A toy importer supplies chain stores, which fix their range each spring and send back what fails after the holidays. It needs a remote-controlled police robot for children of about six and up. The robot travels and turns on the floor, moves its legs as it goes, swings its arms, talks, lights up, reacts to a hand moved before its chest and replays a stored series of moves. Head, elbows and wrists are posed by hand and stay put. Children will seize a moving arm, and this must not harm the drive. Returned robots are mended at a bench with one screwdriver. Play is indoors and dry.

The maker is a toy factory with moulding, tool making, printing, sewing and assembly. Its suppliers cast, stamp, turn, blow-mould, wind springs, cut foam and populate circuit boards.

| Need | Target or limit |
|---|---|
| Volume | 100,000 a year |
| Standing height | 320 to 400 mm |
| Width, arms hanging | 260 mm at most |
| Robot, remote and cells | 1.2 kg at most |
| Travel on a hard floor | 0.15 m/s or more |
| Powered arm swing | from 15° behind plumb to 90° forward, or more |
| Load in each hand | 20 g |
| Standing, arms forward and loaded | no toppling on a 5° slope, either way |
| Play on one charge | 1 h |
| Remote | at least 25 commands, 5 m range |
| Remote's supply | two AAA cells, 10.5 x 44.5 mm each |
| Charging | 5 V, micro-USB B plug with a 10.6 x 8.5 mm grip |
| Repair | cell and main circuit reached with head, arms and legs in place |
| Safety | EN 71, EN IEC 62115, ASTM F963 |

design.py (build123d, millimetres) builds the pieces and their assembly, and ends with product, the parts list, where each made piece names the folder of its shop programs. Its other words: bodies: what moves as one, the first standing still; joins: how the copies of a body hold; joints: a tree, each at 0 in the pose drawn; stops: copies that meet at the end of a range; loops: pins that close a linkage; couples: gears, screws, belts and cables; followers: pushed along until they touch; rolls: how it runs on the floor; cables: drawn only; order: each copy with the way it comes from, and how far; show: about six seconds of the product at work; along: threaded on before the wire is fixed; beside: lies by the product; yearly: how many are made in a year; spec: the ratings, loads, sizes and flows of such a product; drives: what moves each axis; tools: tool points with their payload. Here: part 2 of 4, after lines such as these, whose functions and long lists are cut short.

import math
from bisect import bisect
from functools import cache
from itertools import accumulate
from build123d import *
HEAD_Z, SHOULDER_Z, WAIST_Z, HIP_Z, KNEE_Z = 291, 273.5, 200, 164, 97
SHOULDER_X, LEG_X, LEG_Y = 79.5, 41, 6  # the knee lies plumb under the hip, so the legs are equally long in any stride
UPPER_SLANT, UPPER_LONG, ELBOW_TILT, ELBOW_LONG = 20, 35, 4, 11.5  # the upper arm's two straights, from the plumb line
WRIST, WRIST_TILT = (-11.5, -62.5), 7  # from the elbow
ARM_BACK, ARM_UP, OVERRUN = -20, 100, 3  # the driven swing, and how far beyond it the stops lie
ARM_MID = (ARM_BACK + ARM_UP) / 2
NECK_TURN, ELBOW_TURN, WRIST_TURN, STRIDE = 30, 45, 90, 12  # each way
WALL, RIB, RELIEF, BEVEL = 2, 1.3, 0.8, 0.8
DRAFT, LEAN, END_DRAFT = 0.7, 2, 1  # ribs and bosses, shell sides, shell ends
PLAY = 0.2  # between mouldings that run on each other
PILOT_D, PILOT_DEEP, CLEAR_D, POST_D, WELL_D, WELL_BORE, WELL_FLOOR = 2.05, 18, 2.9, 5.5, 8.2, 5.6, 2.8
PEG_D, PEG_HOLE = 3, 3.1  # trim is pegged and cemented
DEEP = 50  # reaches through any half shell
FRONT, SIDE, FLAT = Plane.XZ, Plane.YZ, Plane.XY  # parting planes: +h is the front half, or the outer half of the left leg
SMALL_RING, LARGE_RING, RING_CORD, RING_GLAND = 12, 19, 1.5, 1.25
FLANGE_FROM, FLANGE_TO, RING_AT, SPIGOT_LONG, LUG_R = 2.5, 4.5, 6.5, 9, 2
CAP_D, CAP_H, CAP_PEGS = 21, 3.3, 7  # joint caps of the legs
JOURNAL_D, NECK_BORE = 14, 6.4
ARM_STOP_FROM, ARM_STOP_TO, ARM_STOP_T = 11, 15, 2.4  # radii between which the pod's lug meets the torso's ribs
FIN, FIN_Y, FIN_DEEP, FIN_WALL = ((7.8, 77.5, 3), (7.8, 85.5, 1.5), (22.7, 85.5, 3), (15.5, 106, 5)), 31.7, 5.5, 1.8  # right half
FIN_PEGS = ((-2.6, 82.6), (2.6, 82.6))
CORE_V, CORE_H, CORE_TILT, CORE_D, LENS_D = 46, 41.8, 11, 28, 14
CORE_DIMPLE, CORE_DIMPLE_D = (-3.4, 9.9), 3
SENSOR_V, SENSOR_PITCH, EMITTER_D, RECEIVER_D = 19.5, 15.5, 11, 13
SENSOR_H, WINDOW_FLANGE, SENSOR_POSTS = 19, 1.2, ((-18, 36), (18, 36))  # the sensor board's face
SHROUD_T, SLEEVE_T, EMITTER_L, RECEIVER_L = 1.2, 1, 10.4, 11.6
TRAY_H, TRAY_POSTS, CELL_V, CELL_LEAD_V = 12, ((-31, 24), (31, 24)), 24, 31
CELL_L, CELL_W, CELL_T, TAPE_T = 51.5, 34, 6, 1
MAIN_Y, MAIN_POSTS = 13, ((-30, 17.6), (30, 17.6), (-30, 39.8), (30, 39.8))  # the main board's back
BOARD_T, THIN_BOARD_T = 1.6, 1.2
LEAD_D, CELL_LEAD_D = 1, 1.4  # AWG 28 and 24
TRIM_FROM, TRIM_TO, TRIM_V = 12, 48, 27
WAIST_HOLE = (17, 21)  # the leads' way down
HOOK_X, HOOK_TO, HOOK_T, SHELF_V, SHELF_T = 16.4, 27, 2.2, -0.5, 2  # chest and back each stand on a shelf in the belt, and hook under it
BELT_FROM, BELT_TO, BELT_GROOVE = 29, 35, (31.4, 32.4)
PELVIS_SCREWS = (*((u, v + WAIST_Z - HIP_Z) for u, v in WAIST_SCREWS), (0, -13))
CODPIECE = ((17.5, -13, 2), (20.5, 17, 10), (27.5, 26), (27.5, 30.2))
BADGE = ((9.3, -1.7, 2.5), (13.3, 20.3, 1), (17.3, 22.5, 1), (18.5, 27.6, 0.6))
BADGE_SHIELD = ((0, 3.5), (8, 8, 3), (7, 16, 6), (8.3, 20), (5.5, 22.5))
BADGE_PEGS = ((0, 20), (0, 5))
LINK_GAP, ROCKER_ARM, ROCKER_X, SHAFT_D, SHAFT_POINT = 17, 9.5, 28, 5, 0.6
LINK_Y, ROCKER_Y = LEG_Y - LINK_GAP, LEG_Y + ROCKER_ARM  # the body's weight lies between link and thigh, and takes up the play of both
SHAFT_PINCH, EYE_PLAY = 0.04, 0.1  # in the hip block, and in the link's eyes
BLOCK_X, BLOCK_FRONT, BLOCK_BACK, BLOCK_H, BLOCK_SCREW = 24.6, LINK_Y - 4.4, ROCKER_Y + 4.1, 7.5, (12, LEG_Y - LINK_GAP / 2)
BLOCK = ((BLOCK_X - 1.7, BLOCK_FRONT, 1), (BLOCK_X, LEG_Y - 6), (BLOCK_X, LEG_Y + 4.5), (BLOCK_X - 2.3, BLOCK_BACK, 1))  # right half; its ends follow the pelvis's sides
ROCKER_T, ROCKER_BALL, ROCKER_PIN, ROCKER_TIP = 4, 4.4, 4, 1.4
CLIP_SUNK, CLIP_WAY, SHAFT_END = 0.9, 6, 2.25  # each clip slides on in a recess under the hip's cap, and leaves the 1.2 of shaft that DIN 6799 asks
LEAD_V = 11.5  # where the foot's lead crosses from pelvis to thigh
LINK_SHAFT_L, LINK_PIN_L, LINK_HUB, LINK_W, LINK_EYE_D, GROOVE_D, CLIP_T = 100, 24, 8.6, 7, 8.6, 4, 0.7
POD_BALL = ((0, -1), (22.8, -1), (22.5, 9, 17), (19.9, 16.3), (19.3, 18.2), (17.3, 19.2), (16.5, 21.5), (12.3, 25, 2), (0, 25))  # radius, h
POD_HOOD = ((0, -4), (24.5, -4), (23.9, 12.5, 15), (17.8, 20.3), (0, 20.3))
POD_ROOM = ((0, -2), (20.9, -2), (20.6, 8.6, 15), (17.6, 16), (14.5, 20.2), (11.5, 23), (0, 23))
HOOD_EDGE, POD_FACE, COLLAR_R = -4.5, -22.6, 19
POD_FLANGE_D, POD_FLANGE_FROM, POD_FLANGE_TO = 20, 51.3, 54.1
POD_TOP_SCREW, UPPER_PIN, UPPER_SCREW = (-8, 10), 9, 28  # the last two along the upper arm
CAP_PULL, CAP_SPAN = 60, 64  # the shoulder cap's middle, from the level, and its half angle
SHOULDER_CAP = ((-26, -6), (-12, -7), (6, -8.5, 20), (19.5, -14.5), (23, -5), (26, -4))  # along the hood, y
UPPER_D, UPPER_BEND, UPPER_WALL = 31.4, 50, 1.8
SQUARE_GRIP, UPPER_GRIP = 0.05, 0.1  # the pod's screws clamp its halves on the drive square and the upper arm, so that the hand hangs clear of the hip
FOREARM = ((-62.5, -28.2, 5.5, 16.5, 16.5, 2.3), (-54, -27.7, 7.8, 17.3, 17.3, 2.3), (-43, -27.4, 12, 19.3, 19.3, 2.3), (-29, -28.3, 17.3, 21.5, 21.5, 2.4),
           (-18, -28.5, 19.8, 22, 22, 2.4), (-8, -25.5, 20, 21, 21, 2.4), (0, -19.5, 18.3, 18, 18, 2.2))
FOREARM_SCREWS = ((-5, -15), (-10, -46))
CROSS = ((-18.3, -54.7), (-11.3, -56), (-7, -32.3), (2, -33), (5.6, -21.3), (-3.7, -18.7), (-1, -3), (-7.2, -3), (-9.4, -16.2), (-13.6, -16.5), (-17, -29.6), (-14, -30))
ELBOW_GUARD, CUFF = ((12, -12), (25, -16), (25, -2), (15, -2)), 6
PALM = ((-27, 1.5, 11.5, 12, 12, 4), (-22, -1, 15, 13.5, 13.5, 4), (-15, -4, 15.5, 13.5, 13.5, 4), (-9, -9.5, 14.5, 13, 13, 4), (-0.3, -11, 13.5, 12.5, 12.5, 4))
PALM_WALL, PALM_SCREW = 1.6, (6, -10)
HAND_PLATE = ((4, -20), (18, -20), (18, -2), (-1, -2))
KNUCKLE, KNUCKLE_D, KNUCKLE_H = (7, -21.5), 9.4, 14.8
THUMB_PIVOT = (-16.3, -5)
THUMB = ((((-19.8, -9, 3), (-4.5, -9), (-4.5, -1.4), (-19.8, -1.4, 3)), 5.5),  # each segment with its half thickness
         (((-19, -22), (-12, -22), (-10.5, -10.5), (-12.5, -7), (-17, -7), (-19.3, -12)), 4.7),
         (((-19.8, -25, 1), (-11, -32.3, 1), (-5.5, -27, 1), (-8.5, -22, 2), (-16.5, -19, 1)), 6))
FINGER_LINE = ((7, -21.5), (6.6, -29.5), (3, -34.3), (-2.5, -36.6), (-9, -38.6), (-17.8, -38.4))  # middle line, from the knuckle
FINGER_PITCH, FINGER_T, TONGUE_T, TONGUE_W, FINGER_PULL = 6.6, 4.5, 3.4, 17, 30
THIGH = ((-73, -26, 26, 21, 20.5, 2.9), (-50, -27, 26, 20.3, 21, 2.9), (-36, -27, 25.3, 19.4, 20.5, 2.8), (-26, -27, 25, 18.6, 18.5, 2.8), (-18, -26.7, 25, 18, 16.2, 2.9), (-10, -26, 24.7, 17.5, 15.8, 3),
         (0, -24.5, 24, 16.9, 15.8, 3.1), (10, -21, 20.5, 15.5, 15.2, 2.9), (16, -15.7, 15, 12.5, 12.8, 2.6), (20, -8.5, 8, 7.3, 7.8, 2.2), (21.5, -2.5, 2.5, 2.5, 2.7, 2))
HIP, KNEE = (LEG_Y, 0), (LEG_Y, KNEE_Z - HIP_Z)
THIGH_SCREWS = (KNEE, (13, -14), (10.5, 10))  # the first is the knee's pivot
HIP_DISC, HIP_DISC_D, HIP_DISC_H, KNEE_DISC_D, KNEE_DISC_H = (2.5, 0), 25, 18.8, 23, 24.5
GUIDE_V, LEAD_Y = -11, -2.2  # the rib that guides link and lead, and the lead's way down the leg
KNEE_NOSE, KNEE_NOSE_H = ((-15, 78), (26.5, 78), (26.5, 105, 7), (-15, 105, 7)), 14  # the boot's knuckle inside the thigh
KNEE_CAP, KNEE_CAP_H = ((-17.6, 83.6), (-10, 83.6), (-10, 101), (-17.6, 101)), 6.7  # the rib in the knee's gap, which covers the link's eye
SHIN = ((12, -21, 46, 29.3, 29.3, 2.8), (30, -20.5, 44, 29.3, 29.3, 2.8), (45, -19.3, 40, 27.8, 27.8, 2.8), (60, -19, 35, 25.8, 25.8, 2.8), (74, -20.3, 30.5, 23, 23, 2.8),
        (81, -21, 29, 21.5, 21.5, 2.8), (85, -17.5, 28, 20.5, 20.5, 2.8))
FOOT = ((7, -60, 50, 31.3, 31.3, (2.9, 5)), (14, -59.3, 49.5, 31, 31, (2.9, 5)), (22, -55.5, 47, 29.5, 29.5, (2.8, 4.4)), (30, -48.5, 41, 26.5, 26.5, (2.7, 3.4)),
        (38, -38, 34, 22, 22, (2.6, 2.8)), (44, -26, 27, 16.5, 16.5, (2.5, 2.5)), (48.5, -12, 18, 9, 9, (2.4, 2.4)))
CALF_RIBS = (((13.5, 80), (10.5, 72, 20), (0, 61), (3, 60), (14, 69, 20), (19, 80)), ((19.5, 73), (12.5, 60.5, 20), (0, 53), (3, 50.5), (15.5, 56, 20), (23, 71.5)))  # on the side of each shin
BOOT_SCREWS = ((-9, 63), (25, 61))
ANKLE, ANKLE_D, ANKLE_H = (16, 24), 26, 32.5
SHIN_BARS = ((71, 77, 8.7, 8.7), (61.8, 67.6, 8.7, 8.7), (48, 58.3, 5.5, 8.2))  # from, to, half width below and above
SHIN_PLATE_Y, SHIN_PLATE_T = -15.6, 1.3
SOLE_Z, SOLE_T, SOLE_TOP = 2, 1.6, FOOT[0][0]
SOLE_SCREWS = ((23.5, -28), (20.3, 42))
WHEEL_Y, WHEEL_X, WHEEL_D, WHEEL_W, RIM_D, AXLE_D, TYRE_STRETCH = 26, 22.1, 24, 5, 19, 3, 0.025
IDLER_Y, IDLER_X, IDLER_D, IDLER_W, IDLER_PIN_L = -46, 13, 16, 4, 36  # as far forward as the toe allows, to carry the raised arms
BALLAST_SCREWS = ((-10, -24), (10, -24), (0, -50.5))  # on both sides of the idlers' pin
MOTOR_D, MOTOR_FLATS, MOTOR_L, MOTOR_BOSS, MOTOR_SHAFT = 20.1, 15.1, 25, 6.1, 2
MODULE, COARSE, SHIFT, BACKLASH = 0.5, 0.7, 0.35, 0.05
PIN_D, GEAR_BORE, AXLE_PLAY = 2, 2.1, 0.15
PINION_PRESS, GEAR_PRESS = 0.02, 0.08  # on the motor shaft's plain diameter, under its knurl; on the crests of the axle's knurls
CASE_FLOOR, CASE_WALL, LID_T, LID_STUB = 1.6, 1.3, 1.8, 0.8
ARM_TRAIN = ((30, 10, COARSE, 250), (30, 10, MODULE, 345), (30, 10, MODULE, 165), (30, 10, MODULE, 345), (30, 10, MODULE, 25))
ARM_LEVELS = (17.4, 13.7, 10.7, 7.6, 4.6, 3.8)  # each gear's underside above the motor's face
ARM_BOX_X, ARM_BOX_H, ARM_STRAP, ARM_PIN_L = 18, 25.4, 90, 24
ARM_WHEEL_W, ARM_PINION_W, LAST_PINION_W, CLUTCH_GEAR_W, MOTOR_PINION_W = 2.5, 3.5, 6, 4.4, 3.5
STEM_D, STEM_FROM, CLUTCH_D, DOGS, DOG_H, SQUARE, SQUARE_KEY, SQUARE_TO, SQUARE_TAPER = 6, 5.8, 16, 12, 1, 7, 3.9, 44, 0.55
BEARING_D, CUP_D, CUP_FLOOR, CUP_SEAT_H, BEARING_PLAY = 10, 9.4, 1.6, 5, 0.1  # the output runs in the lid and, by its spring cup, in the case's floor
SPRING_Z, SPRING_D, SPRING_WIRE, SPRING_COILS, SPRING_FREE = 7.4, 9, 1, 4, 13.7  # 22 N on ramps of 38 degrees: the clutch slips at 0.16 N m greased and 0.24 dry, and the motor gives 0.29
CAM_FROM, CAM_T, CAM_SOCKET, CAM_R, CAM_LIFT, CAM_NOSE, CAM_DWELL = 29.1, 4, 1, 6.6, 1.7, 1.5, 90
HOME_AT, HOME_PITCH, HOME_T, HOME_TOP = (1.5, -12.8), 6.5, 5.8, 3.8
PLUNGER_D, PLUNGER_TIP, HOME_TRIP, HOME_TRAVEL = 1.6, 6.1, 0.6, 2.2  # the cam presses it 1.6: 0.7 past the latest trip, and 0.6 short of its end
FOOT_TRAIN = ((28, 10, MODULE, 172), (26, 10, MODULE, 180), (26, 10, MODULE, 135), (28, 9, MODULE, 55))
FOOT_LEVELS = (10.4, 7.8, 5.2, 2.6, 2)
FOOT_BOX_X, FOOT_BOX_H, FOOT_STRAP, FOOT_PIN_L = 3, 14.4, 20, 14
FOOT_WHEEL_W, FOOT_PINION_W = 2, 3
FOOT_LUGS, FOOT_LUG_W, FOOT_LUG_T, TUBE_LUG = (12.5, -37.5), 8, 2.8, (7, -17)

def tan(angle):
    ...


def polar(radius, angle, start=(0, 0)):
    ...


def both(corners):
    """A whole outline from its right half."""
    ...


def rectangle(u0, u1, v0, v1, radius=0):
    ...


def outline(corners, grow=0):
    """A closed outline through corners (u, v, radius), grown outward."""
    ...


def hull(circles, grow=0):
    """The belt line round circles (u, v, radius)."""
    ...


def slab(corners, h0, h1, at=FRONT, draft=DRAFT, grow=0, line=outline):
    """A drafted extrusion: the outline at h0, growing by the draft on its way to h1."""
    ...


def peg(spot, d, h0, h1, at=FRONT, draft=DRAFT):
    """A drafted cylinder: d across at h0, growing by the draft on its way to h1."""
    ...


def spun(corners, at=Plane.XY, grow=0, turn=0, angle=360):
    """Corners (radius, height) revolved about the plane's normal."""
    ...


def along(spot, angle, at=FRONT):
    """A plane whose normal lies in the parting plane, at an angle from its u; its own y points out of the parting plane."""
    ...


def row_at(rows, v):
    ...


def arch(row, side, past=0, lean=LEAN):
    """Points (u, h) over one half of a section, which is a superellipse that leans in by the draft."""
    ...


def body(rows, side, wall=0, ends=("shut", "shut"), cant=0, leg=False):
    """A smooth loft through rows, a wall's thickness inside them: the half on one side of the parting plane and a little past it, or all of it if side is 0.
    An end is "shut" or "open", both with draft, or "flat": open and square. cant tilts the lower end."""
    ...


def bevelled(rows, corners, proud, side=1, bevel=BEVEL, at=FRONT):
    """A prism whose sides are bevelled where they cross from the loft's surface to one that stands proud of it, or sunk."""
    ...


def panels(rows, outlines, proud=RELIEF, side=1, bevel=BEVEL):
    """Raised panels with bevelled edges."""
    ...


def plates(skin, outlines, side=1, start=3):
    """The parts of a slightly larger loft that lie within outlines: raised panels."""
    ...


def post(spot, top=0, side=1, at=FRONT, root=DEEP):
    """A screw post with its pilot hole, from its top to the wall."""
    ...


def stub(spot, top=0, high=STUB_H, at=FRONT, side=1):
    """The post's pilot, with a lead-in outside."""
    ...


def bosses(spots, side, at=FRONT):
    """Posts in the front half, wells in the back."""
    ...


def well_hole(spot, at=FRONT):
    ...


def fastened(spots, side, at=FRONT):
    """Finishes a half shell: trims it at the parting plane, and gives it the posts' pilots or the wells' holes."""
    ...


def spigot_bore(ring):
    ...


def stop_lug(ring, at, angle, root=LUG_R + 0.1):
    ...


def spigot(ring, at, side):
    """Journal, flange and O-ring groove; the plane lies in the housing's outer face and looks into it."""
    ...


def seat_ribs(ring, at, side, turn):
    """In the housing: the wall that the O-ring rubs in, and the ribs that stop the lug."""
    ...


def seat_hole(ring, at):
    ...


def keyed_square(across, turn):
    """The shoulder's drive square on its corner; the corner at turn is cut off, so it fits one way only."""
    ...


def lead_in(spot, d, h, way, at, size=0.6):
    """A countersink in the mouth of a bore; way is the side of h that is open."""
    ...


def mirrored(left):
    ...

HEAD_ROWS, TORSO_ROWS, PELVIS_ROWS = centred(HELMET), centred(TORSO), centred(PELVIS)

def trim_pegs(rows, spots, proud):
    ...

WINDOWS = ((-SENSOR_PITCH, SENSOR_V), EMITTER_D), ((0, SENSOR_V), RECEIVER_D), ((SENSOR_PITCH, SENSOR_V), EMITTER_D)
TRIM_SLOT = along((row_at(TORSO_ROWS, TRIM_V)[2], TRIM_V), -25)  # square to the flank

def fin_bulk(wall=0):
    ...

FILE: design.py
def make_back_fin():
    with BuildPart() as fin:
        add(fin_bulk())
        add(fin_bulk(FIN_WALL), mode=Mode.SUBTRACT)
        add([peg(s, PEG_D, 0.5 - FIN_Y - FIN_DEEP, 2 - FIN_Y, draft=-0.55) for s in FIN_PEGS])
    return fin.part


def make_side_trim():
    rows = []
    for part, thick, wide in ((0, 1.4, 1.6), (0.06, 2, 4), (0.25, 2.6, 6.5), (0.5, 2.8, 7.5), (0.75, 2.6, 6.5), (0.94, 2, 4), (1, 1.4, 1.6)):
        v = TRIM_FROM + part * (TRIM_TO - TRIM_FROM)
        rows.append((v, row_at(TORSO_ROWS, v)[2] + 0.12, row_at(TORSO_ROWS, v)[2] + 0.12 + thick, wide, wide, 2.6))
    with BuildPart() as trim:
        add(body(tuple(rows), 0))
        with BuildSketch(Plane(TRIM_SLOT.origin, TRIM_SLOT.x_dir, TRIM_SLOT.y_dir)):  # the T that the seam traps
            Polygon((-2.9, -1), (-2.9, 2.25), (-4.6, 2.25), (-4.6, 3.7), (4.6, 3.7), (4.6, 2.25), (2.9, 2.25), (2.9, -1), align=None)
        extrude(amount=2, both=True)
    return trim.part


def make_core_ring():
    with BuildPart() as ring:
        with BuildSketch(Plane.XZ):
            with BuildLine():
                Polyline((LENS_D / 2 + 0.1, 3.8), (LENS_D / 2 + 0.2, 1.6), (CORE_D / 2 - 2.2, 1.3), (CORE_D / 2 - 2.1, 0), (CORE_D / 2, 0), (CORE_D / 2 - 0.1, 1.9))
                RadiusArc((CORE_D / 2 - 0.1, 1.9), (LENS_D / 2 + 0.1, 3.8), -30)
            make_face()
        revolve(axis=Axis.Z)
        add(peg(CORE_DIMPLE, CORE_DIMPLE_D - 0.6, 2.4, 5, FLAT, 20), mode=Mode.SUBTRACT)
    return ring.part


def make_core_lens():
    r = LENS_D / 2
    with BuildPart() as lens:
        with BuildSketch(Plane.XZ):  # a hollow dome on a flange that the ring traps
            with BuildLine():
                Polyline((0, 6.4), (0, 4.6), (r - 1.7, 3.2), (r - 1.5, 0), (CORE_D / 2 - 2.4, 0), (CORE_D / 2 - 2.45, 1.25), (r + 0.05, 1.5), (r - 0.05, 4.2))
                RadiusArc((r - 0.05, 4.2), (0, 6.4), -12.2)
            make_face()
        revolve(axis=Axis.Z)
        with BuildSketch(Plane.XY.offset(5.6)), PolarLocations(3.1, 6, 90):  # star of light flutes
            SlotOverall(3.2, 1.1)
        extrude(amount=2, taper=-2, mode=Mode.SUBTRACT)
    return lens.part


def sensor_window(d, long):
    r = d / 2
    with BuildPart() as window:
        with BuildSketch(Plane.XZ):  # a cup with a ringed eye, on a flange that the sensor shroud clamps
            Polygon((r - 1, 0), (r + 1.1, 0), (r + 1.05, WINDOW_FLANGE), (r + 0.1, WINDOW_FLANGE), (r - 0.05, long - 0.4), (r - 0.5, long), (r - 1.4, long), (r - 2, long - 0.6), (r - 2.8, long - 0.6),
                    (r - 3.8, long - 0.1), (0, long), (0, long - 1.6), (r - 1.2, long - 1.9), align=None)
        revolve(axis=Axis.Z)
    return window.part


def make_emitter_window():
    return sensor_window(EMITTER_D, EMITTER_L)


def make_receiver_window():
    return sensor_window(RECEIVER_D, RECEIVER_L)


def make_sensor_shroud():
    """Carbon-black, and opaque to infrared: it covers the board, and a sleeve in each window keeps the emitters' light from the receiver"""
    with BuildPart() as shroud:
        add(slab([(u, 0, d / 2 + 1.1) for (u, _), d in WINDOWS], 0, SHROUD_T, FLAT, -DRAFT, line=hull))
        for ((u, _), d), long in zip(WINDOWS, (EMITTER_L, RECEIVER_L, EMITTER_L)):
            top = SHROUD_T + long - 2
            add(peg((u, 0), d - 2.6, top, SHROUD_T / 2, FLAT))
            add(peg((u, 0), d - 2.6 - 2 * SLEEVE_T, top, -1, FLAT), mode=Mode.SUBTRACT)
    return shroud.part


TRAY_PILLARS, PILLAR_H = tuple((u, CELL_V - v) for u, v in MAIN_POSTS), TRAY_H + MAIN_Y - BOARD_T


def make_cell_tray():
    """The cell lies on foam tape, with room to swell, and its leads leave through the gap in the rim; four pillars carry the main board"""
    with BuildPart() as tray:
        with BuildSketch():
            RectangleRounded(CELL_L + 5, CELL_W + 4.4, 2)
        extrude(amount=5, taper=1)
        with BuildSketch():
            SlotCenterToCenter(2 * TRAY_POSTS[1][0], 7)
        extrude(amount=1.6, taper=1)
        add([post(s, -PILLAR_H, -1, FLAT, 0) for s in TRAY_PILLARS])
        with BuildSketch(Plane.XY.offset(1.4)):
            RectangleRounded(CELL_L + 2.2, CELL_W + 1.4, 0.8)
        extrude(amount=5, taper=-1, mode=Mode.SUBTRACT)
        with BuildSketch(Plane.XY.offset(1.6)), Locations((CELL_L / 2 + 2, CELL_V - CELL_LEAD_V)):
            Rectangle(6, 7)
        extrude(amount=5, taper=-1, mode=Mode.SUBTRACT)
        add([peg(s, 2.8, PILLAR_H - PILOT_DEEP - 1.5, -1, FLAT) for s in TRAY_PILLARS], mode=Mode.SUBTRACT)  # cores the pillars' roots
        with Locations(*((u, 0) for u, _ in TRAY_POSTS)):
            Hole(CLEAR_D / 2)
    return tray.part


# ================================================================ pelvis
def waist_seat(side, more=0):
    """The opening in the belt that the torso stands in."""
    v, u0, u1, front, back, *n = row_at(TORSO_ROWS, 1)
    spots, _ = arch((v, u0 - 0.25 - more, u1 + 0.25 + more, front + 0.35 + more, back + 0.3 + more, *n), side, 1)
    points = [Vector(u, -h, BELT_TO - 2) for u, h in spots]
    return Solid.extrude(Face(Wire([Edge.make_spline(points), Edge.make_line(points[-1], points[0])])), (0, 0, 8))


def pelvis_openings(side, more=0):
    reach = -BLOCK_FRONT if side > 0 else BLOCK_BACK
    window = slab(rectangle(-30, 30, -BLOCK_H - 0.08 - more, BLOCK_H + 0.08 + more), side * (reach + 0.08 + more), -side)
    return [window, peg((0, 0), 4.4 + 2 * more, -28, 28, along((0, LEAD_V), 0), 0), waist_seat(side, more)]


def pelvis(side):
    with BuildPart() as half:
        add(body(PELVIS_ROWS, side))
        raised = body(PELVIS_ROWS, side, -RELIEF)
        belt = [slab(rectangle(-DEEP, DEEP, low - 0.3, high + 0.3), -side * 2, side * DEEP, draft=-DRAFT) for low, high in ((BELT_FROM, BELT_GROOVE[0]), (BELT_GROOVE[1], BELT_TO))]
        panel = bevelled(PELVIS_ROWS, both(CODPIECE), RELIEF, side) + belt
        add((raised & (panel - slab(both(BADGE), 20, DEEP + 1, grow=0.2) if side > 0 else panel)).solids())
        fins = [slab(rectangle(u - RIB / 2, u + RIB / 2, v + way * 2.3, v + way * 4.6), WALL, DEEP) for u, v in PELVIS_SCREWS[:2] for way in (1, -1) if side > 0]  # the chest's tabs bear on these
        add(body(PELVIS_ROWS, side, WALL) - [*bosses(PELVIS_SCREWS, side), *fins], mode=Mode.SUBTRACT)
        add([*pelvis_openings(side), *(peg(s, PEG_HOLE, 20, DEEP, draft=0) for s in BADGE_PEGS if side > 0)], mode=Mode.SUBTRACT)
        top, edge, end = WAIST_Z - HIP_Z + SHELF_V, WAIST_HOLE[1] + HOOK_T + 0.15, HOOK_X + 0.5
        shelf = ((end, top - SHELF_T), (end, top - 6), (end + RIB, top - 6), (end + RIB, top))  # on two brackets
        add(slab(both(shelf), side * edge, side * DEEP) & body(PELVIS_ROWS, side, WALL / 2))
        fastened(PELVIS_SCREWS, side)
    return half.part


def make_pelvis_front():
    return pelvis(1)


def make_pelvis_back():
    return pelvis(-1)


def make_badge_plate():
    with BuildPart() as plate:
        add(body(PELVIS_ROWS, 1, -1.15) & slab(both(BADGE), 20, 36, draft=-DRAFT, grow=0.1))
        add(panels(PELVIS_ROWS, [both(BADGE_SHIELD)], 1.9, bevel=1.2))
        add(body(PELVIS_ROWS, 1, -0.05), mode=Mode.SUBTRACT)
        add(trim_pegs(PELVIS_ROWS, BADGE_PEGS, 0.8))
    return plate.part


def hip_block_openings(more=0):
    shafts = [peg((y, 0), SHAFT_D - SHAFT_PINCH + 2 * more, way * 5, way * 30, SIDE, 0) for y in (LEG_Y, LINK_Y) for way in (1, -1)]
    slot = slab(rectangle(-30, 30, ROCKER_Y - ROCKER_T / 2 - 0.2 - more, ROCKER_Y + ROCKER_T / 2 + 0.2 + more), 4.4 + more, -1, Plane.XY)
    return [*shafts, slot, peg((0, 0), ROCKER_PIN + PLAY + 2 * more, 5.5 - ROCKER_Y, -6.5 - ROCKER_Y, FRONT, 0)]


def make_hip_block_half():
    """Two of these, one turned over, close round the rocker and clamp the shafts: each has one post and one well"""
    plan, (u, v), top = both(BLOCK), BLOCK_SCREW, Plane.XY
    under = Plane((0, 0, 0), (1, 0, 0), (0, 0, -1))
    with BuildPart() as half:
        add(slab(plan, 0, BLOCK_H, top, -DRAFT))
        add([slab(rectangle(x - RIB / 2, x + RIB / 2, -5, 5), BLOCK_H + 1.3, BLOCK_H - 0.5, top) for x in (-21.3, 21.3)])  # keys inside the pelvis walls
        inside = [post((u, v), at=top), peg((-u, v), WELL_D, 0, DEEP, top), slab(rectangle(-30, 30, ROCKER_Y - ROCKER_T / 2 - 1.9, ROCKER_Y - ROCKER_T / 2 - 0.3), 0, 10, top),
                  slab(rectangle(-RIB / 2, RIB / 2, -20, LINK_Y + 4.5), 0, 10, top) - peg((LINK_Y, 0), GROOVE_D + PLAY, -2, 2, SIDE, 0)]
        add(slab(plan, -1, BLOCK_H - 1.5, top, -DRAFT, -1.6) - inside, mode=Mode.SUBTRACT)
        add([*hip_block_openings(), well_hole((-u, -v), under)], mode=Mode.SUBTRACT)
        add(stub((u, v), at=top))
    return half.part


def make_rocker():
    """A see-saw whose ball ends lie in the thighs: one leg goes back as the other goes forward"""
    with BuildPart() as rocker:
        with BuildSketch():
            add(Face(hull(((0, 0, 4.2), (-ROCKER_X, 0, ROCKER_TIP), (ROCKER_X, 0, ROCKER_TIP)))))  # each arm tapers on into the middle of its ball
        extrude(amount=ROCKER_T / 2 - 0.4, both=True, taper=1)
        with Locations((-ROCKER_X, 0), (ROCKER_X, 0)):
            Sphere(ROCKER_BALL / 2, rotation=(0, 90, 0))
        Cylinder(ROCKER_PIN / 2 + 1, ROCKER_T + 0.2)
        Cylinder(ROCKER_PIN / 2, ROCKER_T + 4)
        Hole(0.9)
    return rocker.part


HIP_CLIP_X = LEG_X + HIP_DISC_H - CLIP_SUNK + 0.1
HIP_SHAFT_L, HIP_GROOVES, LINK_GROOVES = 2 * (HIP_CLIP_X + SHAFT_END), tuple((way * (HIP_CLIP_X + CLIP_T / 2), CLIP_T + 0.04) for way in (-1, 1)), ((0, RIB + 0.4),)  # middle and width


def grooved_shaft(long, grooves):
    with BuildPart() as shaft:
        Cylinder(SHAFT_D / 2, long)
        chamfer(shaft.edges().filter_by(GeomType.CIRCLE), SHAFT_POINT)
        with BuildSketch(Plane.XZ):
            for middle, wide in grooves:
                with Locations((SHAFT_D / 2, middle)):
                    Rectangle(SHAFT_D - GROOVE_D, wide)
        revolve(axis=Axis.Z, mode=Mode.SUBTRACT)
    return shaft.part


def make_hip_shaft():
    """Grooved for DIN 6799 4 clips"""
    return grooved_shaft(HIP_SHAFT_L, HIP_GROOVES)


def make_link_shaft():
    """A rib of the hip block lies in its groove"""
    return grooved_shaft(LINK_SHAFT_L, LINK_GROOVES)


# ================================================================ arm
def down_arm(distance):
    return polar(distance, UPPER_SLANT - 90)


ELBOW = polar(ELBOW_LONG, ELBOW_TILT - 90, down_arm(UPPER_LONG))
POD_AXIS, UPPER_AXIS, ELBOW_AXIS = along((0, 0), 0), along((0, 0), UPPER_SLANT - 90), along(ELBOW, ELBOW_TILT - 90)
ELBOW_SEAT, WRIST_SEAT, WRIST_AXIS = along((0, 0), -90), along(WRIST, 90 - WRIST_TILT), along((0, 0), 90)
POD_SCREWS = down_arm(UPPER_PIN), POD_TOP_SCREW
CAP_AXIS = along((0, 0), CAP_PULL)


def facing(side):
    return Plane((0, 0, 0), (1, 0, 0), (0, -side, 0))


def pod_bulk(side, wall=0):
    """Ball, hood and collar, cut off toward the torso by a shallow cone."""
    ball = spun(POD_ROOM, facing(side), WALL - wall, -70 * side) if wall else spun(POD_BALL, facing(side), turn=-70 * side)
    collar = peg((0, 0), 2 * (COLLAR_R - wall), -26, -6, POD_AXIS, 0)
    hood = (spun(POD_HOOD, facing(side), -wall * 1.2, -90 * side) + collar) & slab(rectangle(-40, 40, HOOD_EDGE + wall, 40), -side * 0.7, side * 30, draft=-END_DRAFT)
    return ball + hood - spun(((0, POD_FACE + wall), (30, POD_FACE + wall + 1.1), (30, -40), (0, -40)), POD_AXIS, turn=-90 * side)


def pod_openings(more=0):
    root = ARM_BOX_X + CAM_FROM + CAM_SOCKET - SHOULDER_X  # of the coupling's square, whose taper the socket follows
    socket = slab(keyed_square(SQUARE - SQUARE_GRIP + 2 * more, 0), root, -17, POD_AXIS, -SQUARE_TAPER)
    return [socket, peg((0, 0), UPPER_D - UPPER_GRIP + 2 * more, 13.5, 30, UPPER_AXIS, 0), peg((0, 0), PEG_HOLE + 2 * more, 19, 27, CAP_AXIS, 0)]


LUG_HALF = 90 - DRAFT - (ARM_UP - ARM_BACK) / 2 - OVERRUN  # the lug points straight up in the middle of the swing
LUG_FACES = POD_FLANGE_FROM + 0.2 - SHOULDER_X, POD_FLANGE_TO - 0.12 - SHOULDER_X


def pod_lug():
    """A sector on the journal's flange, whose flanks meet the torso's ribs"""
    first, last, root = ARM_MID - LUG_HALF, ARM_MID + LUG_HALF, POD_FLANGE_D / 2 + 0.4
    corners = (7, 0), (root, 0), polar(root + 0.2, first), *(polar(ARM_STOP_TO, first + LUG_HALF * k / 2) for k in range(5)), polar(7, last)
    thickness = slab(rectangle(*LUG_FACES, -20, 20), -1, 20, draft=-DRAFT)
    return slab(corners, -40, 0, POD_AXIS, 0) & thickness


@cache
def pod(side):
    near, far, r, flange = POD_FLANGE_FROM - SHOULDER_X, POD_FLANGE_TO - SHOULDER_X, JOURNAL_D / 2, POD_FLANGE_D / 2
    with BuildPart() as half:
        add(pod_bulk(side))
        add(spun(((0, near - 0.2), (flange, near + 0.3), (flange, far - 0.1), (r, far + 0.1), (r, POD_FACE + 1), (0, POD_FACE + 1)), POD_AXIS, turn=-90 * side))  # journal
        if side > 0:
            add(pod_lug())
        across = Plane(UPPER_AXIS.origin, UPPER_AXIS.x_dir, UPPER_AXIS.y_dir)
        seat = slab(rectangle(-DEEP, DEEP, -3.7, RIB - 3.7), -side, side * DEEP, across) - peg((0, 0), UPPER_D - UPPER_GRIP, 0, 6, UPPER_AXIS, 0)  # holds the upper arm's top end
        add(pod_bulk(side, WALL) - [*bosses(POD_SCREWS, side), seat], mode=Mode.SUBTRACT)
        add(pod_openings(), mode=Mode.SUBTRACT)
        if side > 0:
            add(slab([polar(3.6, a) for a in range(30, 390, 60)], POD_BALL[-1][1] - 0.7, 27, draft=25), mode=Mode.SUBTRACT)  # hexagon in the pod's face
        fastened(POD_SCREWS, side)
    return half.part


def make_left_pod_front():
    return pod(1)


def make_left_pod_back():
    return pod(-1)


def make_right_pod_front():
    return mirrored(pod(1))


def make_right_pod_back():
    return mirrored(pod(-1))


def hood_ring(grow, angle=360):
    """The hood's surface on both sides of the seam, grown outward, about the cap's middle."""
    (r0, _), (r1, h1, radius), (r2, h2) = POD_HOOD[1:4]
    corners = (5, -h2), (r2, -h2), (r1, -h1, radius), (r0 - 0.12, 0, 5), (r1, h1, radius), (r2, h2), (5, h2)
    return Solid.revolve(Face(outline(corners, grow)).moved(Rot(0, 0, CAP_PULL - angle / 2) * Rot(90, 0, 0)), angle, Axis.Z).moved(FRONT.location)


def make_shoulder_cap():
    with BuildPart() as cap:
        add(hood_ring(1.25, 2 * CAP_SPAN) & slab((*SHOULDER_CAP, *((u, -y, *r) for u, y, *r in reversed(SHOULDER_CAP))), 6, 30, CAP_AXIS, -END_DRAFT))
        add(hood_ring(0.05), mode=Mode.SUBTRACT)
        add(peg((0, 0), PEG_D, POD_HOOD[1][0] - 2.3, POD_HOOD[1][0] + 0.6, CAP_AXIS, 0))
    return cap.part


def bent_tube(d, start, stop):
    """The upper arm's round section, from a distance along its first straight to one before the elbow."""
    bend, leg = UPPER_SLANT - ELBOW_TILT, UPPER_BEND * tan((UPPER_SLANT - ELBOW_TILT) / 2)
    rim = Face(Wire.make_circle(d / 2, UPPER_AXIS.offset(UPPER_LONG - leg)))
    middle = polar(UPPER_BEND, UPPER_SLANT + 180, down_arm(UPPER_LONG - leg))
    curve = Solid.revolve(rim, bend, Axis(FRONT.from_local_coords(middle), (0, 1, 0)))
    end = spun(((0, leg - ELBOW_LONG), (d / 2, leg - ELBOW_LONG), (d / 2, -stop - 0.6), (0, -stop)), ELBOW_AXIS)
    return Solid.extrude(rim, UPPER_AXIS.z_dir * (start + leg - UPPER_LONG)) + [curve, end]


def upper_arm_room(wall=UPPER_WALL):
    return bent_tube(UPPER_D - 2 * wall, 1, wall) + peg((0, 0), spigot_bore(LARGE_RING) + UPPER_WALL - wall, -4, SPIGOT_LONG + 1, ELBOW_AXIS, 0)


@cache
def upper_arm(side):
    screws = [down_arm(UPPER_SCREW)]
    with BuildPart() as half:
        add(bent_tube(UPPER_D, 2, -0.15))
        add([spigot(LARGE_RING, ELBOW_AXIS, side), stop_lug(LARGE_RING, ELBOW_AXIS, 0, 1.4 * LUG_R)])
        add(upper_arm_room() - bosses(screws, side), mode=Mode.SUBTRACT)
        add(peg(down_arm(UPPER_PIN), (POST_D if side > 0 else WELL_D) + 0.15, 0, side * DEEP), mode=Mode.SUBTRACT)  # the pod's boss pins the arm
        fastened(screws, side)
    return half.part


def make_left_upper_arm_front():
    return upper_arm(1)


def make_left_upper_arm_back():
    return upper_arm(-1)


def make_right_upper_arm_front():
    return mirrored(upper_arm(1))


def make_right_upper_arm_back():
    return mirrored(upper_arm(-1))


def forearm_body(side, wall=0):
    return body(FOREARM, side, wall, cant=WRIST_TILT)


@cache
def forearm(side):
    cuff = [polar(s, 90 - WRIST_TILT, polar(u, -WRIST_TILT, WRIST)) for u, s in ((-25, 0.5), (25, 0.5), (25, CUFF + 0.5), (-25, CUFF + 0.5))]
    with BuildPart() as half:
        add(forearm_body(side))
        add(forearm_body(side, -RELIEF) & bevelled(FOREARM, CROSS, RELIEF, side))
        add(plates(forearm_body(side, -0.6), [cuff], side, -2))
        add(plates(forearm_body(side, -1.2), [ELBOW_GUARD], side, -2))
        inside = [*bosses(FOREARM_SCREWS, side), *seat_ribs(LARGE_RING, ELBOW_SEAT, side, ELBOW_TURN), *seat_ribs(SMALL_RING, WRIST_SEAT, side, WRIST_TURN)]
        add(forearm_body(side, WALL) - inside, mode=Mode.SUBTRACT)
        add([seat_hole(LARGE_RING, ELBOW_SEAT), seat_hole(SMALL_RING, WRIST_SEAT)], mode=Mode.SUBTRACT)
        fastened(FOREARM_SCREWS, side)
    return half.part


def make_left_forearm_front():
    return forearm(1)


def make_left_forearm_back():
    return forearm(-1)


def make_right_forearm_front():
    return mirrored(forearm(1))


def make_right_forearm_back():
    return mirrored(forearm(-1))

def palm_room(side, wall=PALM_WALL):
    thumb = [slab(corners, -side * 1.5, side * (high - wall), draft=-3, grow=-wall * 0.9) for corners, high in THUMB]
    return body(PALM, side, wall) + [*thumb, peg((0, 0), spigot_bore(SMALL_RING) + PALM_WALL - wall, -4, SPIGOT_LONG + 1, WRIST_AXIS, 0)]


def finger_slot(side, more=0):
    u, half = KNUCKLE[0] - 0.2, TONGUE_T / 2 + 0.12 + more
    return slab(rectangle(u - half, u + half, -29, -24), side * (TONGUE_W / 2 + 0.1 + more), -side)


@cache
def palm_shell():
    """The back half without its boss and lug; the front half is its mirror image."""
    with BuildPart() as shell:
        add(body(PALM, -1))
        add(plates(body(PALM, -1, -0.6), [HAND_PLATE], -1, -2))
        add([slab(corners, 1, -high, draft=-3) for corners, high in THUMB])
        for spot, d, high in ((KNUCKLE, KNUCKLE_D, KNUCKLE_H), (THUMB_PIVOT, 6, 6.3)):  # rivet heads of the moulded joints
            add(spun(((0, high - 4), (d / 2 + 0.1, high - 4), (d / 2, high - 0.5), (d / 2 - 0.5, high), (d * 0.3, high), (d * 0.24, high + 0.6), (0, high + 0.9)), Plane(FRONT.from_local_coords(spot), z_dir=(0, 1, 0))))
        add(spigot(SMALL_RING, WRIST_AXIS, -1))
        add(palm_room(-1) - peg(KNUCKLE, 5.6, -TONGUE_W / 2 - 0.1, -DEEP), mode=Mode.SUBTRACT)
        add([finger_slot(-1), peg(KNUCKLE, PEG_HOLE, 0, 1.6 - KNUCKLE_H, draft=0)], mode=Mode.SUBTRACT)
        split(bisect_by=FRONT, keep=Keep.BOTTOM)
    return shell.part


@cache
def palm(side):
    with BuildPart() as half:
        add(palm_shell() if side < 0 else palm_shell().mirror(FRONT))
        add(bosses([PALM_SCREW], side)[0] & body(PALM, side, PALM_WALL / 2))
        add(stub(PALM_SCREW) if side > 0 else stop_lug(SMALL_RING, WRIST_AXIS, -90))
        if side < 0:
            add(well_hole(PALM_SCREW), mode=Mode.SUBTRACT)
    return half.part


def make_left_palm_front():
    return palm(1)


def make_left_palm_back():
    return palm(-1)


def make_right_palm_front():
    return mirrored(palm(1))


def make_right_palm_back():
    return mirrored(palm(-1))


def finger_outline(short):
    """Three segments about the middle line, waisted at their joints."""
    line = [Vector(*p) for p in FINGER_LINE]
    line[0], line[-1] = line[0] + (line[1] - line[0]) * 0.73, line[-1] + Vector(short, 0)
    line[-1:-1] = [(line[-2] * 2 + line[-1]) / 3]
    thick = [FINGER_T * f for f in (0.68, 1, 0.8, 1, 0.7, 0.9, 0.6)]
    across = [(line[min(k + 1, len(line) - 1)] - line[max(k - 1, 0)]).normalized().cross(Vector(0, 0, 1)) for k in range(len(line))]
    inner, outer = ([p + a * way * t / 2 for p, a, t in zip(line, across, thick)] for way in (1, -1))
    outer[-1] += Vector(thick[-1] * tan(FINGER_PULL + 1.5), 0)
    return [(p.X, p.Y) for p in inner + outer[::-1]]


@cache
def make_finger_set():
    with BuildPart() as fingers:
        for k in range(4):  # four fingers side by side, bevelled toward each other
            corners, middle = finger_outline(1.5 * (k in (0, 3))), FINGER_PITCH * (k - 1.5)
            add(Solid.make_loft([outline(corners, grow).moved(FRONT.location * Pos(0, 0, middle + FINGER_PITCH * f)) for f, grow in ((-0.5, -0.7), (-0.35, 0), (0.35, 0), (0.5, -0.7))], True))
        with BuildSketch(FRONT):  # tongue and pins that the palm traps
            add(Face(hull(((*KNUCKLE, TONGUE_T / 2), (*FINGER_LINE[1], TONGUE_T / 2 - 0.05)))))
        extrude(amount=TONGUE_W / 2, both=True)
        with BuildSketch(FRONT), Locations(KNUCKLE):
            Circle(PEG_D / 2)
        extrude(amount=KNUCKLE_H - 2, both=True)
        with BuildSketch(FRONT), Locations(FINGER_LINE[2]):  # rivet heads of the middle joint
            Circle(1)
        extrude(amount=2 * FINGER_PITCH + 0.5, both=True)
    return fingers.part


# ================================================================ leg
THIGH_ENDS, SHIN_ENDS, FOOT_ENDS = ("open", "shut"), ("open", "shut"), ("flat", "shut")


def boss_on(spot, side):
    return Plane(SIDE.from_local_coords(spot), z_dir=(side, 0, 0))


def disc(spot, side, d, h0, h1, wall=0):
    """A joint's round boss, or the room in it."""
    r = d / 2 - wall
    return spun(((0, h0 - wall), (r, h0 - wall), (r - 0.3, h1 - wall - 1), (r - 1, h1 - wall), (0, h1 - wall)), boss_on(spot, side), turn=25)


def button(spot, side, d, h):
    """The ringed button that inner halves carry in place of a cap."""
    r = d / 2
    return spun(((0, h - 0.5), (r * 0.72, h - 0.5), (r * 0.62, h + 1.8), (r * 0.45, h + 1.8), (r * 0.38, h + 1), (0, h + 1)), boss_on(spot, side))


def cap_holes(spot, h):
    return [peg((spot[0], spot[1] + v), PEG_HOLE, h - 2.6, h + 1, SIDE, 0) for v in (-CAP_PEGS, CAP_PEGS)]


def thigh_room(side, wall=WALL):
    discs = [disc(KNEE, side, KNEE_DISC_D, 8, KNEE_DISC_H, wall), *([disc(HIP_DISC, side, HIP_DISC_D, 8, HIP_DISC_H, wall)] if side > 0 else [])]
    return body(THIGH, side, wall, THIGH_ENDS, leg=True) + discs


def knee_window(side, more=0):
    """The opening behind the knee, which the boot's knuckle swings in"""
    return slab(rectangle(LEG_Y + 12, 40, -80, KNEE[1] + 14 + more), side * (KNEE_NOSE_H + 0.6 + more), -side, SIDE)


def link_guide(side):
    """A rib whose notches hold the link's upper eye in line for its shaft, and the foot's lead clear of it"""
    across, sweep = Plane((0, 0, GUIDE_V), (0, 1, 0), (0, 0, -1)), LINK_GAP * (1 - math.cos(math.radians(STRIDE)))  # u along y, v outward
    front, back, floor = LINK_Y - LINK_W / 2 - 0.1, LINK_Y + LINK_W / 2 + sweep + 0.1, LINK_HUB / 2
    notch = [(y, side * h) for y, h in ((front - 1.5, -0.3), (front - 0.1, 1.2), (front, floor), (back, floor), (back + 0.1, 1.2), (back + 1.5, -0.3))]
    notches = [slab(notch, -2, 2, across, 0), slab(rectangle(LEAD_Y - 1.15 * LEAD_D, LEAD_Y + 1.15 * LEAD_D, GUIDE_V - 2, GUIDE_V + 2), side * 7, -side, SIDE)]
    return slab(rectangle(-DEEP, LEAD_Y + 3.5, GUIDE_V - RIB / 2, GUIDE_V + RIB / 2), 0, side * DEEP, SIDE) - notches


@cache
def thigh(side):
    with BuildPart() as half:
        add(body(THIGH, side, 0, THIGH_ENDS, leg=True))
        add(disc(KNEE, side, KNEE_DISC_D, KNEE_NOSE_H + 0.6, KNEE_DISC_H))
        add(disc(HIP_DISC, side, HIP_DISC_D, 10, HIP_DISC_H) if side > 0 else [button(KNEE, side, KNEE_DISC_D, KNEE_DISC_H), peg(HIP, SHAFT_D + 4, BLOCK_X + PLAY / 2 - LEG_X, -13, SIDE, 3)])
        fins = [slab(rectangle(2, 7, -RIB / 2, RIB / 2), side * (KNEE_NOSE_H + PLAY), side * DEEP, Plane(SIDE.from_local_coords(KNEE), (0, *polar(1, turn)), SIDE.z_dir))
                for turn in range(45, 360, 90)]  # these brace the knee's pivot and keep the boot's knuckle central
        sleeve = peg(HIP, SHAFT_D + 3.2, side * 10, side * DEEP, SIDE)
        add(thigh_room(side) - [*bosses(THIGH_SCREWS, side, SIDE), *fins, sleeve, link_guide(side)], mode=Mode.SUBTRACT)
        add([knee_window(side), peg(HIP, SHAFT_D + 0.3, side * 9, side * 20, SIDE, -0.55), lead_in(HIP, SHAFT_D + 0.2, 10 if side > 0 else BLOCK_X + PLAY / 2 - LEG_X, -1, SIDE)], mode=Mode.SUBTRACT)
        if side > 0:
            recess = slab(((*HIP, 4.7), (LEG_Y - CLIP_WAY, 0, 4.7)), HIP_DISC_H - CLIP_SUNK, HIP_DISC_H + 1, SIDE, line=hull)
            add([*cap_holes(HIP_DISC, HIP_DISC_H), *cap_holes(KNEE, KNEE_DISC_H), recess], mode=Mode.SUBTRACT)
        else:
            with BuildSketch(SIDE.offset(-8)):
                swing = STRIDE - math.degrees(0.15 / LINK_GAP)
                SlotArc(Edge.make_circle(LINK_GAP, Plane(HIP), 180 - swing, 180 + swing), SHAFT_D + 0.3)  # its ends stop the stride
                with Locations((ROCKER_Y + 0.1, 0)):
                    RectangleRounded(ROCKER_BALL + 1.6, ROCKER_BALL + PLAY, 0.8)
                with Locations((0, LEAD_V - 0.5)):  # wide enough for the lead's plug
                    RectangleRounded(8, 5, 1)
            extrude(amount=-11, mode=Mode.SUBTRACT)
        fastened(THIGH_SCREWS, side, SIDE)
    return half.part


def make_left_thigh_outer():
    return thigh(1)


def make_left_thigh_inner():
    return thigh(-1)


def make_right_thigh_outer():
    return mirrored(thigh(1))


def make_right_thigh_inner():
    return mirrored(thigh(-1))


def make_leg_link():
    """It lies parallel to the thigh and keeps the boot level"""
    long = HIP_Z - KNEE_Z
    with BuildPart() as link:
        with BuildSketch():
            SlotCenterPoint((0, -long / 2), (0, 0), LINK_W)
        extrude(amount=LINK_HUB / 2 - 0.3, both=True, taper=1)
        for way in (1, -1):  # pockets leave an I section
            with BuildSketch(Plane.XY.offset(way)):
                SlotCenterPoint((0, -long / 2), (0, -long / 11), 3.8)
            extrude(amount=way * 4, taper=-1, mode=Mode.SUBTRACT)
        with BuildSketch(), Locations((0, 0), (0, -long)):
            Circle(LINK_EYE_D / 2)
        extrude(amount=LINK_HUB / 2, both=True, taper=1)
        for spot, way in (((0, v), way) for v in (0, -long) for way in (1, -1)):
            add([peg(spot, SHAFT_D + EYE_PLAY, 0, way * LINK_HUB, FLAT, 0.55), lead_in(spot, SHAFT_D + EYE_PLAY, way * LINK_HUB / 2, way, FLAT, 0.8)], mode=Mode.SUBTRACT)
    return link.part


BOOT_KNEE, BOOT_LINK, NOSE_TOP = (LEG_Y, KNEE_Z), (LINK_Y, KNEE_Z), KNEE_NOSE[2][1]


def shin_bar(bar, grow=0):
    low, high, below, above = bar
    return outline(both(((0, low - 0.15), (below, low, 0.8), (above, high, 0.8), (0, high + 0.15))), grow)


def shin_bars(h0, h1, grow=0, draft=END_DRAFT):
    return [slab(bar, h0, h1, FRONT, -draft, grow, shin_bar) for bar in SHIN_BARS]


def boot_room(side, wall=WALL):
    nose = slab(KNEE_NOSE, -side * 1.5, side * (KNEE_NOSE_H - wall), SIDE, -END_DRAFT, -wall)
    cap = slab(KNEE_CAP, -side * 1.5, side * (KNEE_CAP_H - wall), SIDE, -END_DRAFT, -0.9 * wall)
    return body(FOOT, side, wall, FOOT_ENDS, leg=True) + body(SHIN, side, wall, SHIN_ENDS, leg=True) + [nose, cap, disc(ANKLE, side, ANKLE_D, 20, ANKLE_H, wall)]


def boot_openings(side, more=0):
    """For the link, for the lead, which the two halves grip, and for the shin insert."""
    link = slab(rectangle(KNEE_CAP[0][0] + 1.8 - more, LINK_Y + 5.8 + more, KNEE_Z - more, NOSE_TOP + 0.5 + more), side * (LINK_HUB / 2 + 0.3 + more), -side, SIDE)
    grip = slab(rectangle(LEAD_Y - 1.1 * LEAD_D - more, LEAD_Y + 1.1 * LEAD_D + more, NOSE_TOP - 3, NOSE_TOP + 0.5), side * (LEAD_D / 2 + more), -side, SIDE)
    return [link, grip, *shin_bars(-SHIN_PLATE_Y + 0.5, 25, 0.1 + more)]


def sole_pilots(side):
    return [peg((side * x, y), PILOT_D, SOLE_TOP - 1, SOLE_TOP + 6.4, Plane.XY, 0) for x, y in SOLE_SCREWS]


@cache
def boot(side):
    with BuildPart() as half:
        add(body(FOOT, side, 0, FOOT_ENDS, leg=True))
        add(body(SHIN, side, 0, SHIN_ENDS, leg=True))
        add([s for corners in CALF_RIBS for s in (body(SHIN, side, -RELIEF, SHIN_ENDS, leg=True) & bevelled(SHIN, corners, RELIEF, side, 0.5, SIDE)).solids()])
        add([slab(KNEE_NOSE, -side, side * KNEE_NOSE_H, SIDE, -END_DRAFT), slab(KNEE_CAP, -side, side * KNEE_CAP_H, SIDE, -END_DRAFT), disc(ANKLE, side, ANKLE_D, 22, ANKLE_H)])
        if side < 0:
            add(button(ANKLE, side, ANKLE_D, ANKLE_H))
        lugs = [slab(rectangle(y - 2.5, y + 2.5, SOLE_TOP - 2, SOLE_TOP + 7.5), side * (x - 2.6), side * DEEP, SIDE) for x, y in SOLE_SCREWS]  # for the sole's screws
        keeper = [slab(rectangle(SHIN_PLATE_Y + SHIN_PLATE_T + 0.25, SHIN_PLATE_Y + SHIN_PLATE_T + 0.25 + RIB, *ends), side * 4, side * DEEP, SIDE) for ends in ((50, 57), (69, 77))]  # behind the shin insert
        add(boot_room(side) - [*bosses(BOOT_SCREWS, side, SIDE), *lugs, *keeper, peg(BOOT_LINK, SHAFT_D + 3.2, side * (LINK_HUB / 2 + PLAY), side * DEEP, SIDE)], mode=Mode.SUBTRACT)
        pivot = peg(BOOT_KNEE, (POST_D if side > 0 else WELL_D) + PLAY, 0, side * DEEP, SIDE)
        add([*boot_openings(side), *sole_pilots(side), pivot, peg(BOOT_LINK, SHAFT_D - 0.08, side * (LINK_PIN_L / 2 + 0.2), 0, SIDE, 0.55), *(cap_holes(ANKLE, ANKLE_H) if side > 0 else [])], mode=Mode.SUBTRACT)
        split(bisect_by=Plane.XY.offset(SOLE_TOP + 0.001))
        fastened(BOOT_SCREWS, side, SIDE)
    return half.part


def make_left_boot_outer():
    return boot(1)


def make_left_boot_inner():
    return boot(-1)


def make_right_boot_outer():
    return mirrored(boot(1))


def make_right_boot_inner():
    return mirrored(boot(-1))


@cache
def make_shin_insert():
    with BuildPart() as insert:
        add([body(SHIN, 0, -0.9, SHIN_ENDS, leg=True) & bar for bar in shin_bars(-SHIN_PLATE_Y - 0.5, 25)])
        add(slab(rectangle(-9.8, 9.8, SHIN_BARS[2][0] - 1, SHIN_BARS[0][1] + 1, 1), -SHIN_PLATE_Y - SHIN_PLATE_T, -SHIN_PLATE_Y, draft=-3))  # backing plate
        add(shin_bars(13, 18, -1.4), mode=Mode.SUBTRACT)
    return insert.part


def sole_outline(row, grow=0):
    v, y0, y1, wide, _, *n = row
    halves = [arch((v, y0 - grow, y1 + grow, wide + grow, wide + grow, *n), side) for side in (1, -1)]
    return Wire([Edge.make_spline([Vector(h, u) for u, h in spots], [Vector(h, u) for u, h in ends], parameters=list(range(17)), scale=False) for spots, ends in halves])


BALLAST_Z = IDLER_D / 2 + PIN_D / 2 + 0.1
SOLE_SPOTS = tuple((way * x, y) for x, y in SOLE_SCREWS for way in (1, -1))
# The drive's three screws stand round its load: x, y and half the lug's thickness there
DRIVE_SPOTS = tuple((FOOT_BOX_X + h, WHEEL_Y + u, FOOT_LUG_T / 2 + (h - FOOT_LUG_W) * tan(DRAFT)) for u, h in (*((u, FOOT_LUG_W) for u in FOOT_LUGS), TUBE_LUG))


@cache
def make_sole():
    """A tray that carries the foot's drive, idlers and ballast"""
    flat, floor, edge = Plane.XY, SOLE_Z + SOLE_T, row_at(FOOT, SOLE_TOP)
    with BuildPart() as sole:
        add(slab(edge, SOLE_TOP, SOLE_Z, flat, -6, 0.3, sole_outline))
        inside = [peg(s, WELL_D, SOLE_TOP + 1, SOLE_Z, flat) for s in SOLE_SPOTS]
        add(slab(edge, SOLE_TOP + 0.5, floor, flat, -6, -1.8, sole_outline) - inside, mode=Mode.SUBTRACT)
        add([post((x, y), -top, -1, flat, -floor + 0.5) for x, y, top in (*((*s, BALLAST_Z) for s in BALLAST_SCREWS), *((x, y, WHEEL_D / 2 - half) for x, y, half in DRIVE_SPOTS))])
        add([peg(s, PILOT_D, BALLAST_Z, floor - 0.5, flat, -0.6) for s in BALLAST_SCREWS], mode=Mode.SUBTRACT)  # room under the screws' tips
        cheeks = [way * (IDLER_X + side * (IDLER_W / 2 + 1.2)) for way in (1, -1) for side in (1, -1)]
        add([slab(rectangle(x - 0.9, x + 0.9, IDLER_Y - 4, IDLER_Y + 4), BALLAST_Z, floor - 0.5, flat) for x in (*cheeks, -6, 6)])  # bearings of the idlers' pin
        add([slab(rectangle(way * 16, way * (IDLER_PIN_L / 2 + 1.4), IDLER_Y - 2.2, IDLER_Y + 2.2), BALLAST_Z, floor - 0.5, flat) for way in (1, -1)])
        with BuildSketch(SIDE), Locations((IDLER_Y, IDLER_D / 2 + 2)):
            SlotCenterToCenter(4, PIN_D + 0.08, rotation=90)
        extrude(amount=IDLER_PIN_L / 2 + 0.15, both=True, mode=Mode.SUBTRACT)
        with BuildSketch():  # windows for wheels, idlers and the bulge of the gear case
            with Locations((-WHEEL_X, WHEEL_Y), (WHEEL_X, WHEEL_Y)):
                RectangleRounded(WHEEL_W + 1.2, 19, 1)
            with Locations((-IDLER_X, IDLER_Y), (IDLER_X, IDLER_Y)):
                Rectangle(IDLER_W + 0.4, IDLER_D - 1)
            with Locations((FOOT_BOX_X + 8.5, WHEEL_Y - 2)):
                Rectangle(17.6, 15)
        extrude(amount=floor + 0.01, mode=Mode.SUBTRACT)
        with Locations(Location((0, 0, SOLE_Z), (180, 0, 0))), Locations(*((x, -y) for x, y in SOLE_SPOTS)):
            CounterBoreHole(CLEAR_D / 2, WELL_BORE / 2, 2.8, SOLE_TOP)
    return sole.part


# ================================================================ drives
def tip_r(count, module):
    return module * (count / 2 + (0.8 + SHIFT if count < 17 else 1 - SHIFT))


def toothed(count, module):
    """Involute teeth of 20 degrees, the first on +x; pinions are shifted out and wheels in."""
    shift, pressure = SHIFT if count < 17 else -SHIFT, math.radians(20)
    base, root, tip = count * module / 2 * math.cos(pressure), module * (count / 2 - 1.25 + shift), tip_r(count, module)

    def flank(radius, middle, way):
        roll = math.acos(min(base / radius, 1))
        half = (math.pi / 2 + 2 * shift * math.tan(pressure) - BACKLASH / module) / count + math.tan(pressure) - pressure - math.tan(roll) + roll
        return polar(radius, middle + way * math.degrees(half))

    edges, radii = [], (base, base + 0.35 * (tip - base), tip)
    for middle in (k * 360 / count for k in range(count)):
        edges += [Edge.make_line(flank(root, middle, -1), flank(base, middle, -1)), Edge.make_three_point_arc(*(flank(r, middle, -1) for r in radii)),
                  Edge.make_line(flank(tip, middle, -1), flank(tip, middle, 1)), Edge.make_three_point_arc(*(flank(r, middle, 1) for r in radii[::-1])),
                  Edge.make_line(flank(base, middle, 1), flank(root, middle, 1)), Edge.make_line(flank(root, middle, 1), flank(root, middle + 360 / count, -1))]
    return Face(Wire(edges))


def gear(bore, *tiers):
    """Tiers of teeth, module and width, one on the other."""
    with BuildPart() as wheel:
        for (count, module, wide), level in zip(tiers, accumulate((t[2] for t in tiers), initial=0)):
            with BuildSketch(FLAT.offset(level)):
                add(toothed(count, module))
            extrude(amount=wide)
        Hole(bore / 2)
        chamfer(wheel.edges().filter_by(GeomType.CIRCLE).filter_by(lambda e: e.is_closed).sort_by(Axis.Z)[0], 0.2)
    return wheel.part


def compound(train, stage, wheel_w, pinion_w):
    return gear(GEAR_BORE, (train[stage][0], train[stage][2], wheel_w), (*train[stage - 1][1:3], pinion_w))


def make_arm_pinion():
    return gear(MOTOR_SHAFT - PINION_PRESS, (*ARM_TRAIN[-1][1:3], MOTOR_PINION_W))


@cache
def make_arm_gear():
    return compound(ARM_TRAIN, 2, ARM_WHEEL_W, ARM_PINION_W)


def make_arm_last_gear():
    return compound(ARM_TRAIN, 1, ARM_WHEEL_W, LAST_PINION_W)


def make_foot_pinion():
    return gear(MOTOR_SHAFT - PINION_PRESS, (*FOOT_TRAIN[-1][1:3], FOOT_PINION_W))


def make_foot_first_gear():
    return compound(FOOT_TRAIN, 3, FOOT_WHEEL_W, FOOT_PINION_W)


@cache
def make_foot_gear():
    return compound(FOOT_TRAIN, 2, FOOT_WHEEL_W, FOOT_PINION_W)


def make_axle_gear():
    return gear(AXLE_D - GEAR_PRESS, (FOOT_TRAIN[0][0], MODULE, FOOT_BOX_H - FOOT_LEVELS[0] - 0.4))


def dogs(level, way, turn=0):
    """The clutch's V teeth, standing up or hanging down from a face."""
    def plan(half, inset, h):
        return outline([(r, side * r * tan(half / DOGS)) for r, side in ((near + inset, -1), (far - inset, -1), (far - inset, 1), (near + inset, 1))]).moved(Pos(0, 0, level + way * h * DOG_H))

    near, far = CLUTCH_D / 2 - 3.4, CLUTCH_D / 2 - 0.35
    dog = Solid.make_loft([plan(160, 0, 0), plan(28, 0.1, 0.93)], True)
    return [dog.rotate(Axis.Z, turn + k * 360 / DOGS) for k in range(DOGS)]


@cache
def make_clutch_gear():
    with BuildPart() as clutch:
        add(gear(STEM_D + 0.08, (ARM_TRAIN[0][0], COARSE, CLUTCH_GEAR_W)))
        with BuildSketch():  # cored round the spring's seat
            Circle(CLUTCH_D / 2)
            Circle(SPRING_D / 2 + 0.6, mode=Mode.SUBTRACT)
        extrude(amount=CLUTCH_GEAR_W / 2, taper=2, mode=Mode.SUBTRACT)
        add(dogs(CLUTCH_GEAR_W, 1))
    return clutch.part


CLUTCH_FACE = ARM_LEVELS[0] + CLUTCH_GEAR_W + DOG_H


def make_coupling():
    """From the clutch's stem, through the lid's bearing, to the square that drives cam and pod."""
    top, shoulder = ARM_BOX_H - PLAY, CAM_FROM + CAM_SOCKET
    with BuildPart() as coupling:
        with BuildSketch(Plane.XZ):
            Polygon((0, STEM_FROM), (STEM_D / 2 - 0.45, STEM_FROM), (STEM_D / 2 - 0.15, STEM_FROM + 0.3), (STEM_D / 2, CLUTCH_FACE), (CLUTCH_D / 2, CLUTCH_FACE), (CLUTCH_D / 2 - 0.05, top), (BEARING_D / 2, top),
                    (BEARING_D / 2 - 0.045, shoulder), (0, shoulder), align=None)
        revolve(axis=Axis.Z)
        add(dogs(CLUTCH_FACE, -1, 180 / DOGS))
        with BuildSketch(FLAT.offset(shoulder)):
            Polygon(*keyed_square(SQUARE, 90), align=None)
        extrude(amount=SQUARE_TO - shoulder, taper=SQUARE_TAPER)
        chamfer(coupling.edges().group_by(Axis.Z)[-1], 0.5)
        add([peg((0, 0), PILOT_D, STEM_FROM, CLUTCH_FACE - 1.5, FLAT, -0.6), peg((0, 0), 3.8, SQUARE_TO, CLUTCH_FACE + 0.5, FLAT, -DRAFT)], mode=Mode.SUBTRACT)
    return coupling.part


def make_spring_cup():
    """Screwed on the coupling's stem, it seats the clutch spring and is the output's inner journal; its end bears on the case's floor."""
    r, end, socket = CUP_D / 2, CASE_FLOOR + 0.15, STEM_D / 2 - 0.13
    with BuildPart() as cup:
        with BuildSketch(Plane.XZ):
            Polygon((WELL_BORE / 2, end), (r - 0.4, end), (r - 0.01, end + 0.4), (r + 0.04, SPRING_Z), (socket + 0.3, SPRING_Z), (socket, SPRING_Z - 0.3), (socket, STEM_FROM), (CLEAR_D / 2, STEM_FROM),
                    (CLEAR_D / 2, STEM_FROM - CUP_FLOOR), (WELL_BORE / 2 - 0.05, STEM_FROM - CUP_FLOOR), align=None)
        revolve(axis=Axis.Z)
    return cup.part


def make_clutch_spring():
    with BuildPart() as spring:
        with BuildSketch():
            Circle(SPRING_D / 2)
            Circle(SPRING_D / 2 - SPRING_WIRE, mode=Mode.SUBTRACT)
        extrude(amount=ARM_LEVELS[0] - SPRING_Z)
    return spring.part


PLUNGER_FREE, FLANK_R = -HOME_AT[1] - PLUNGER_TIP + PLUNGER_D / 2, CAM_R + PLUNGER_D / 2  # from the axis to the middle of the plunger's tip: free, and square to the cam's flank
FLANK_TURN = math.degrees(math.acos(FLANK_R / (PLUNGER_FREE + HOME_TRIP)))
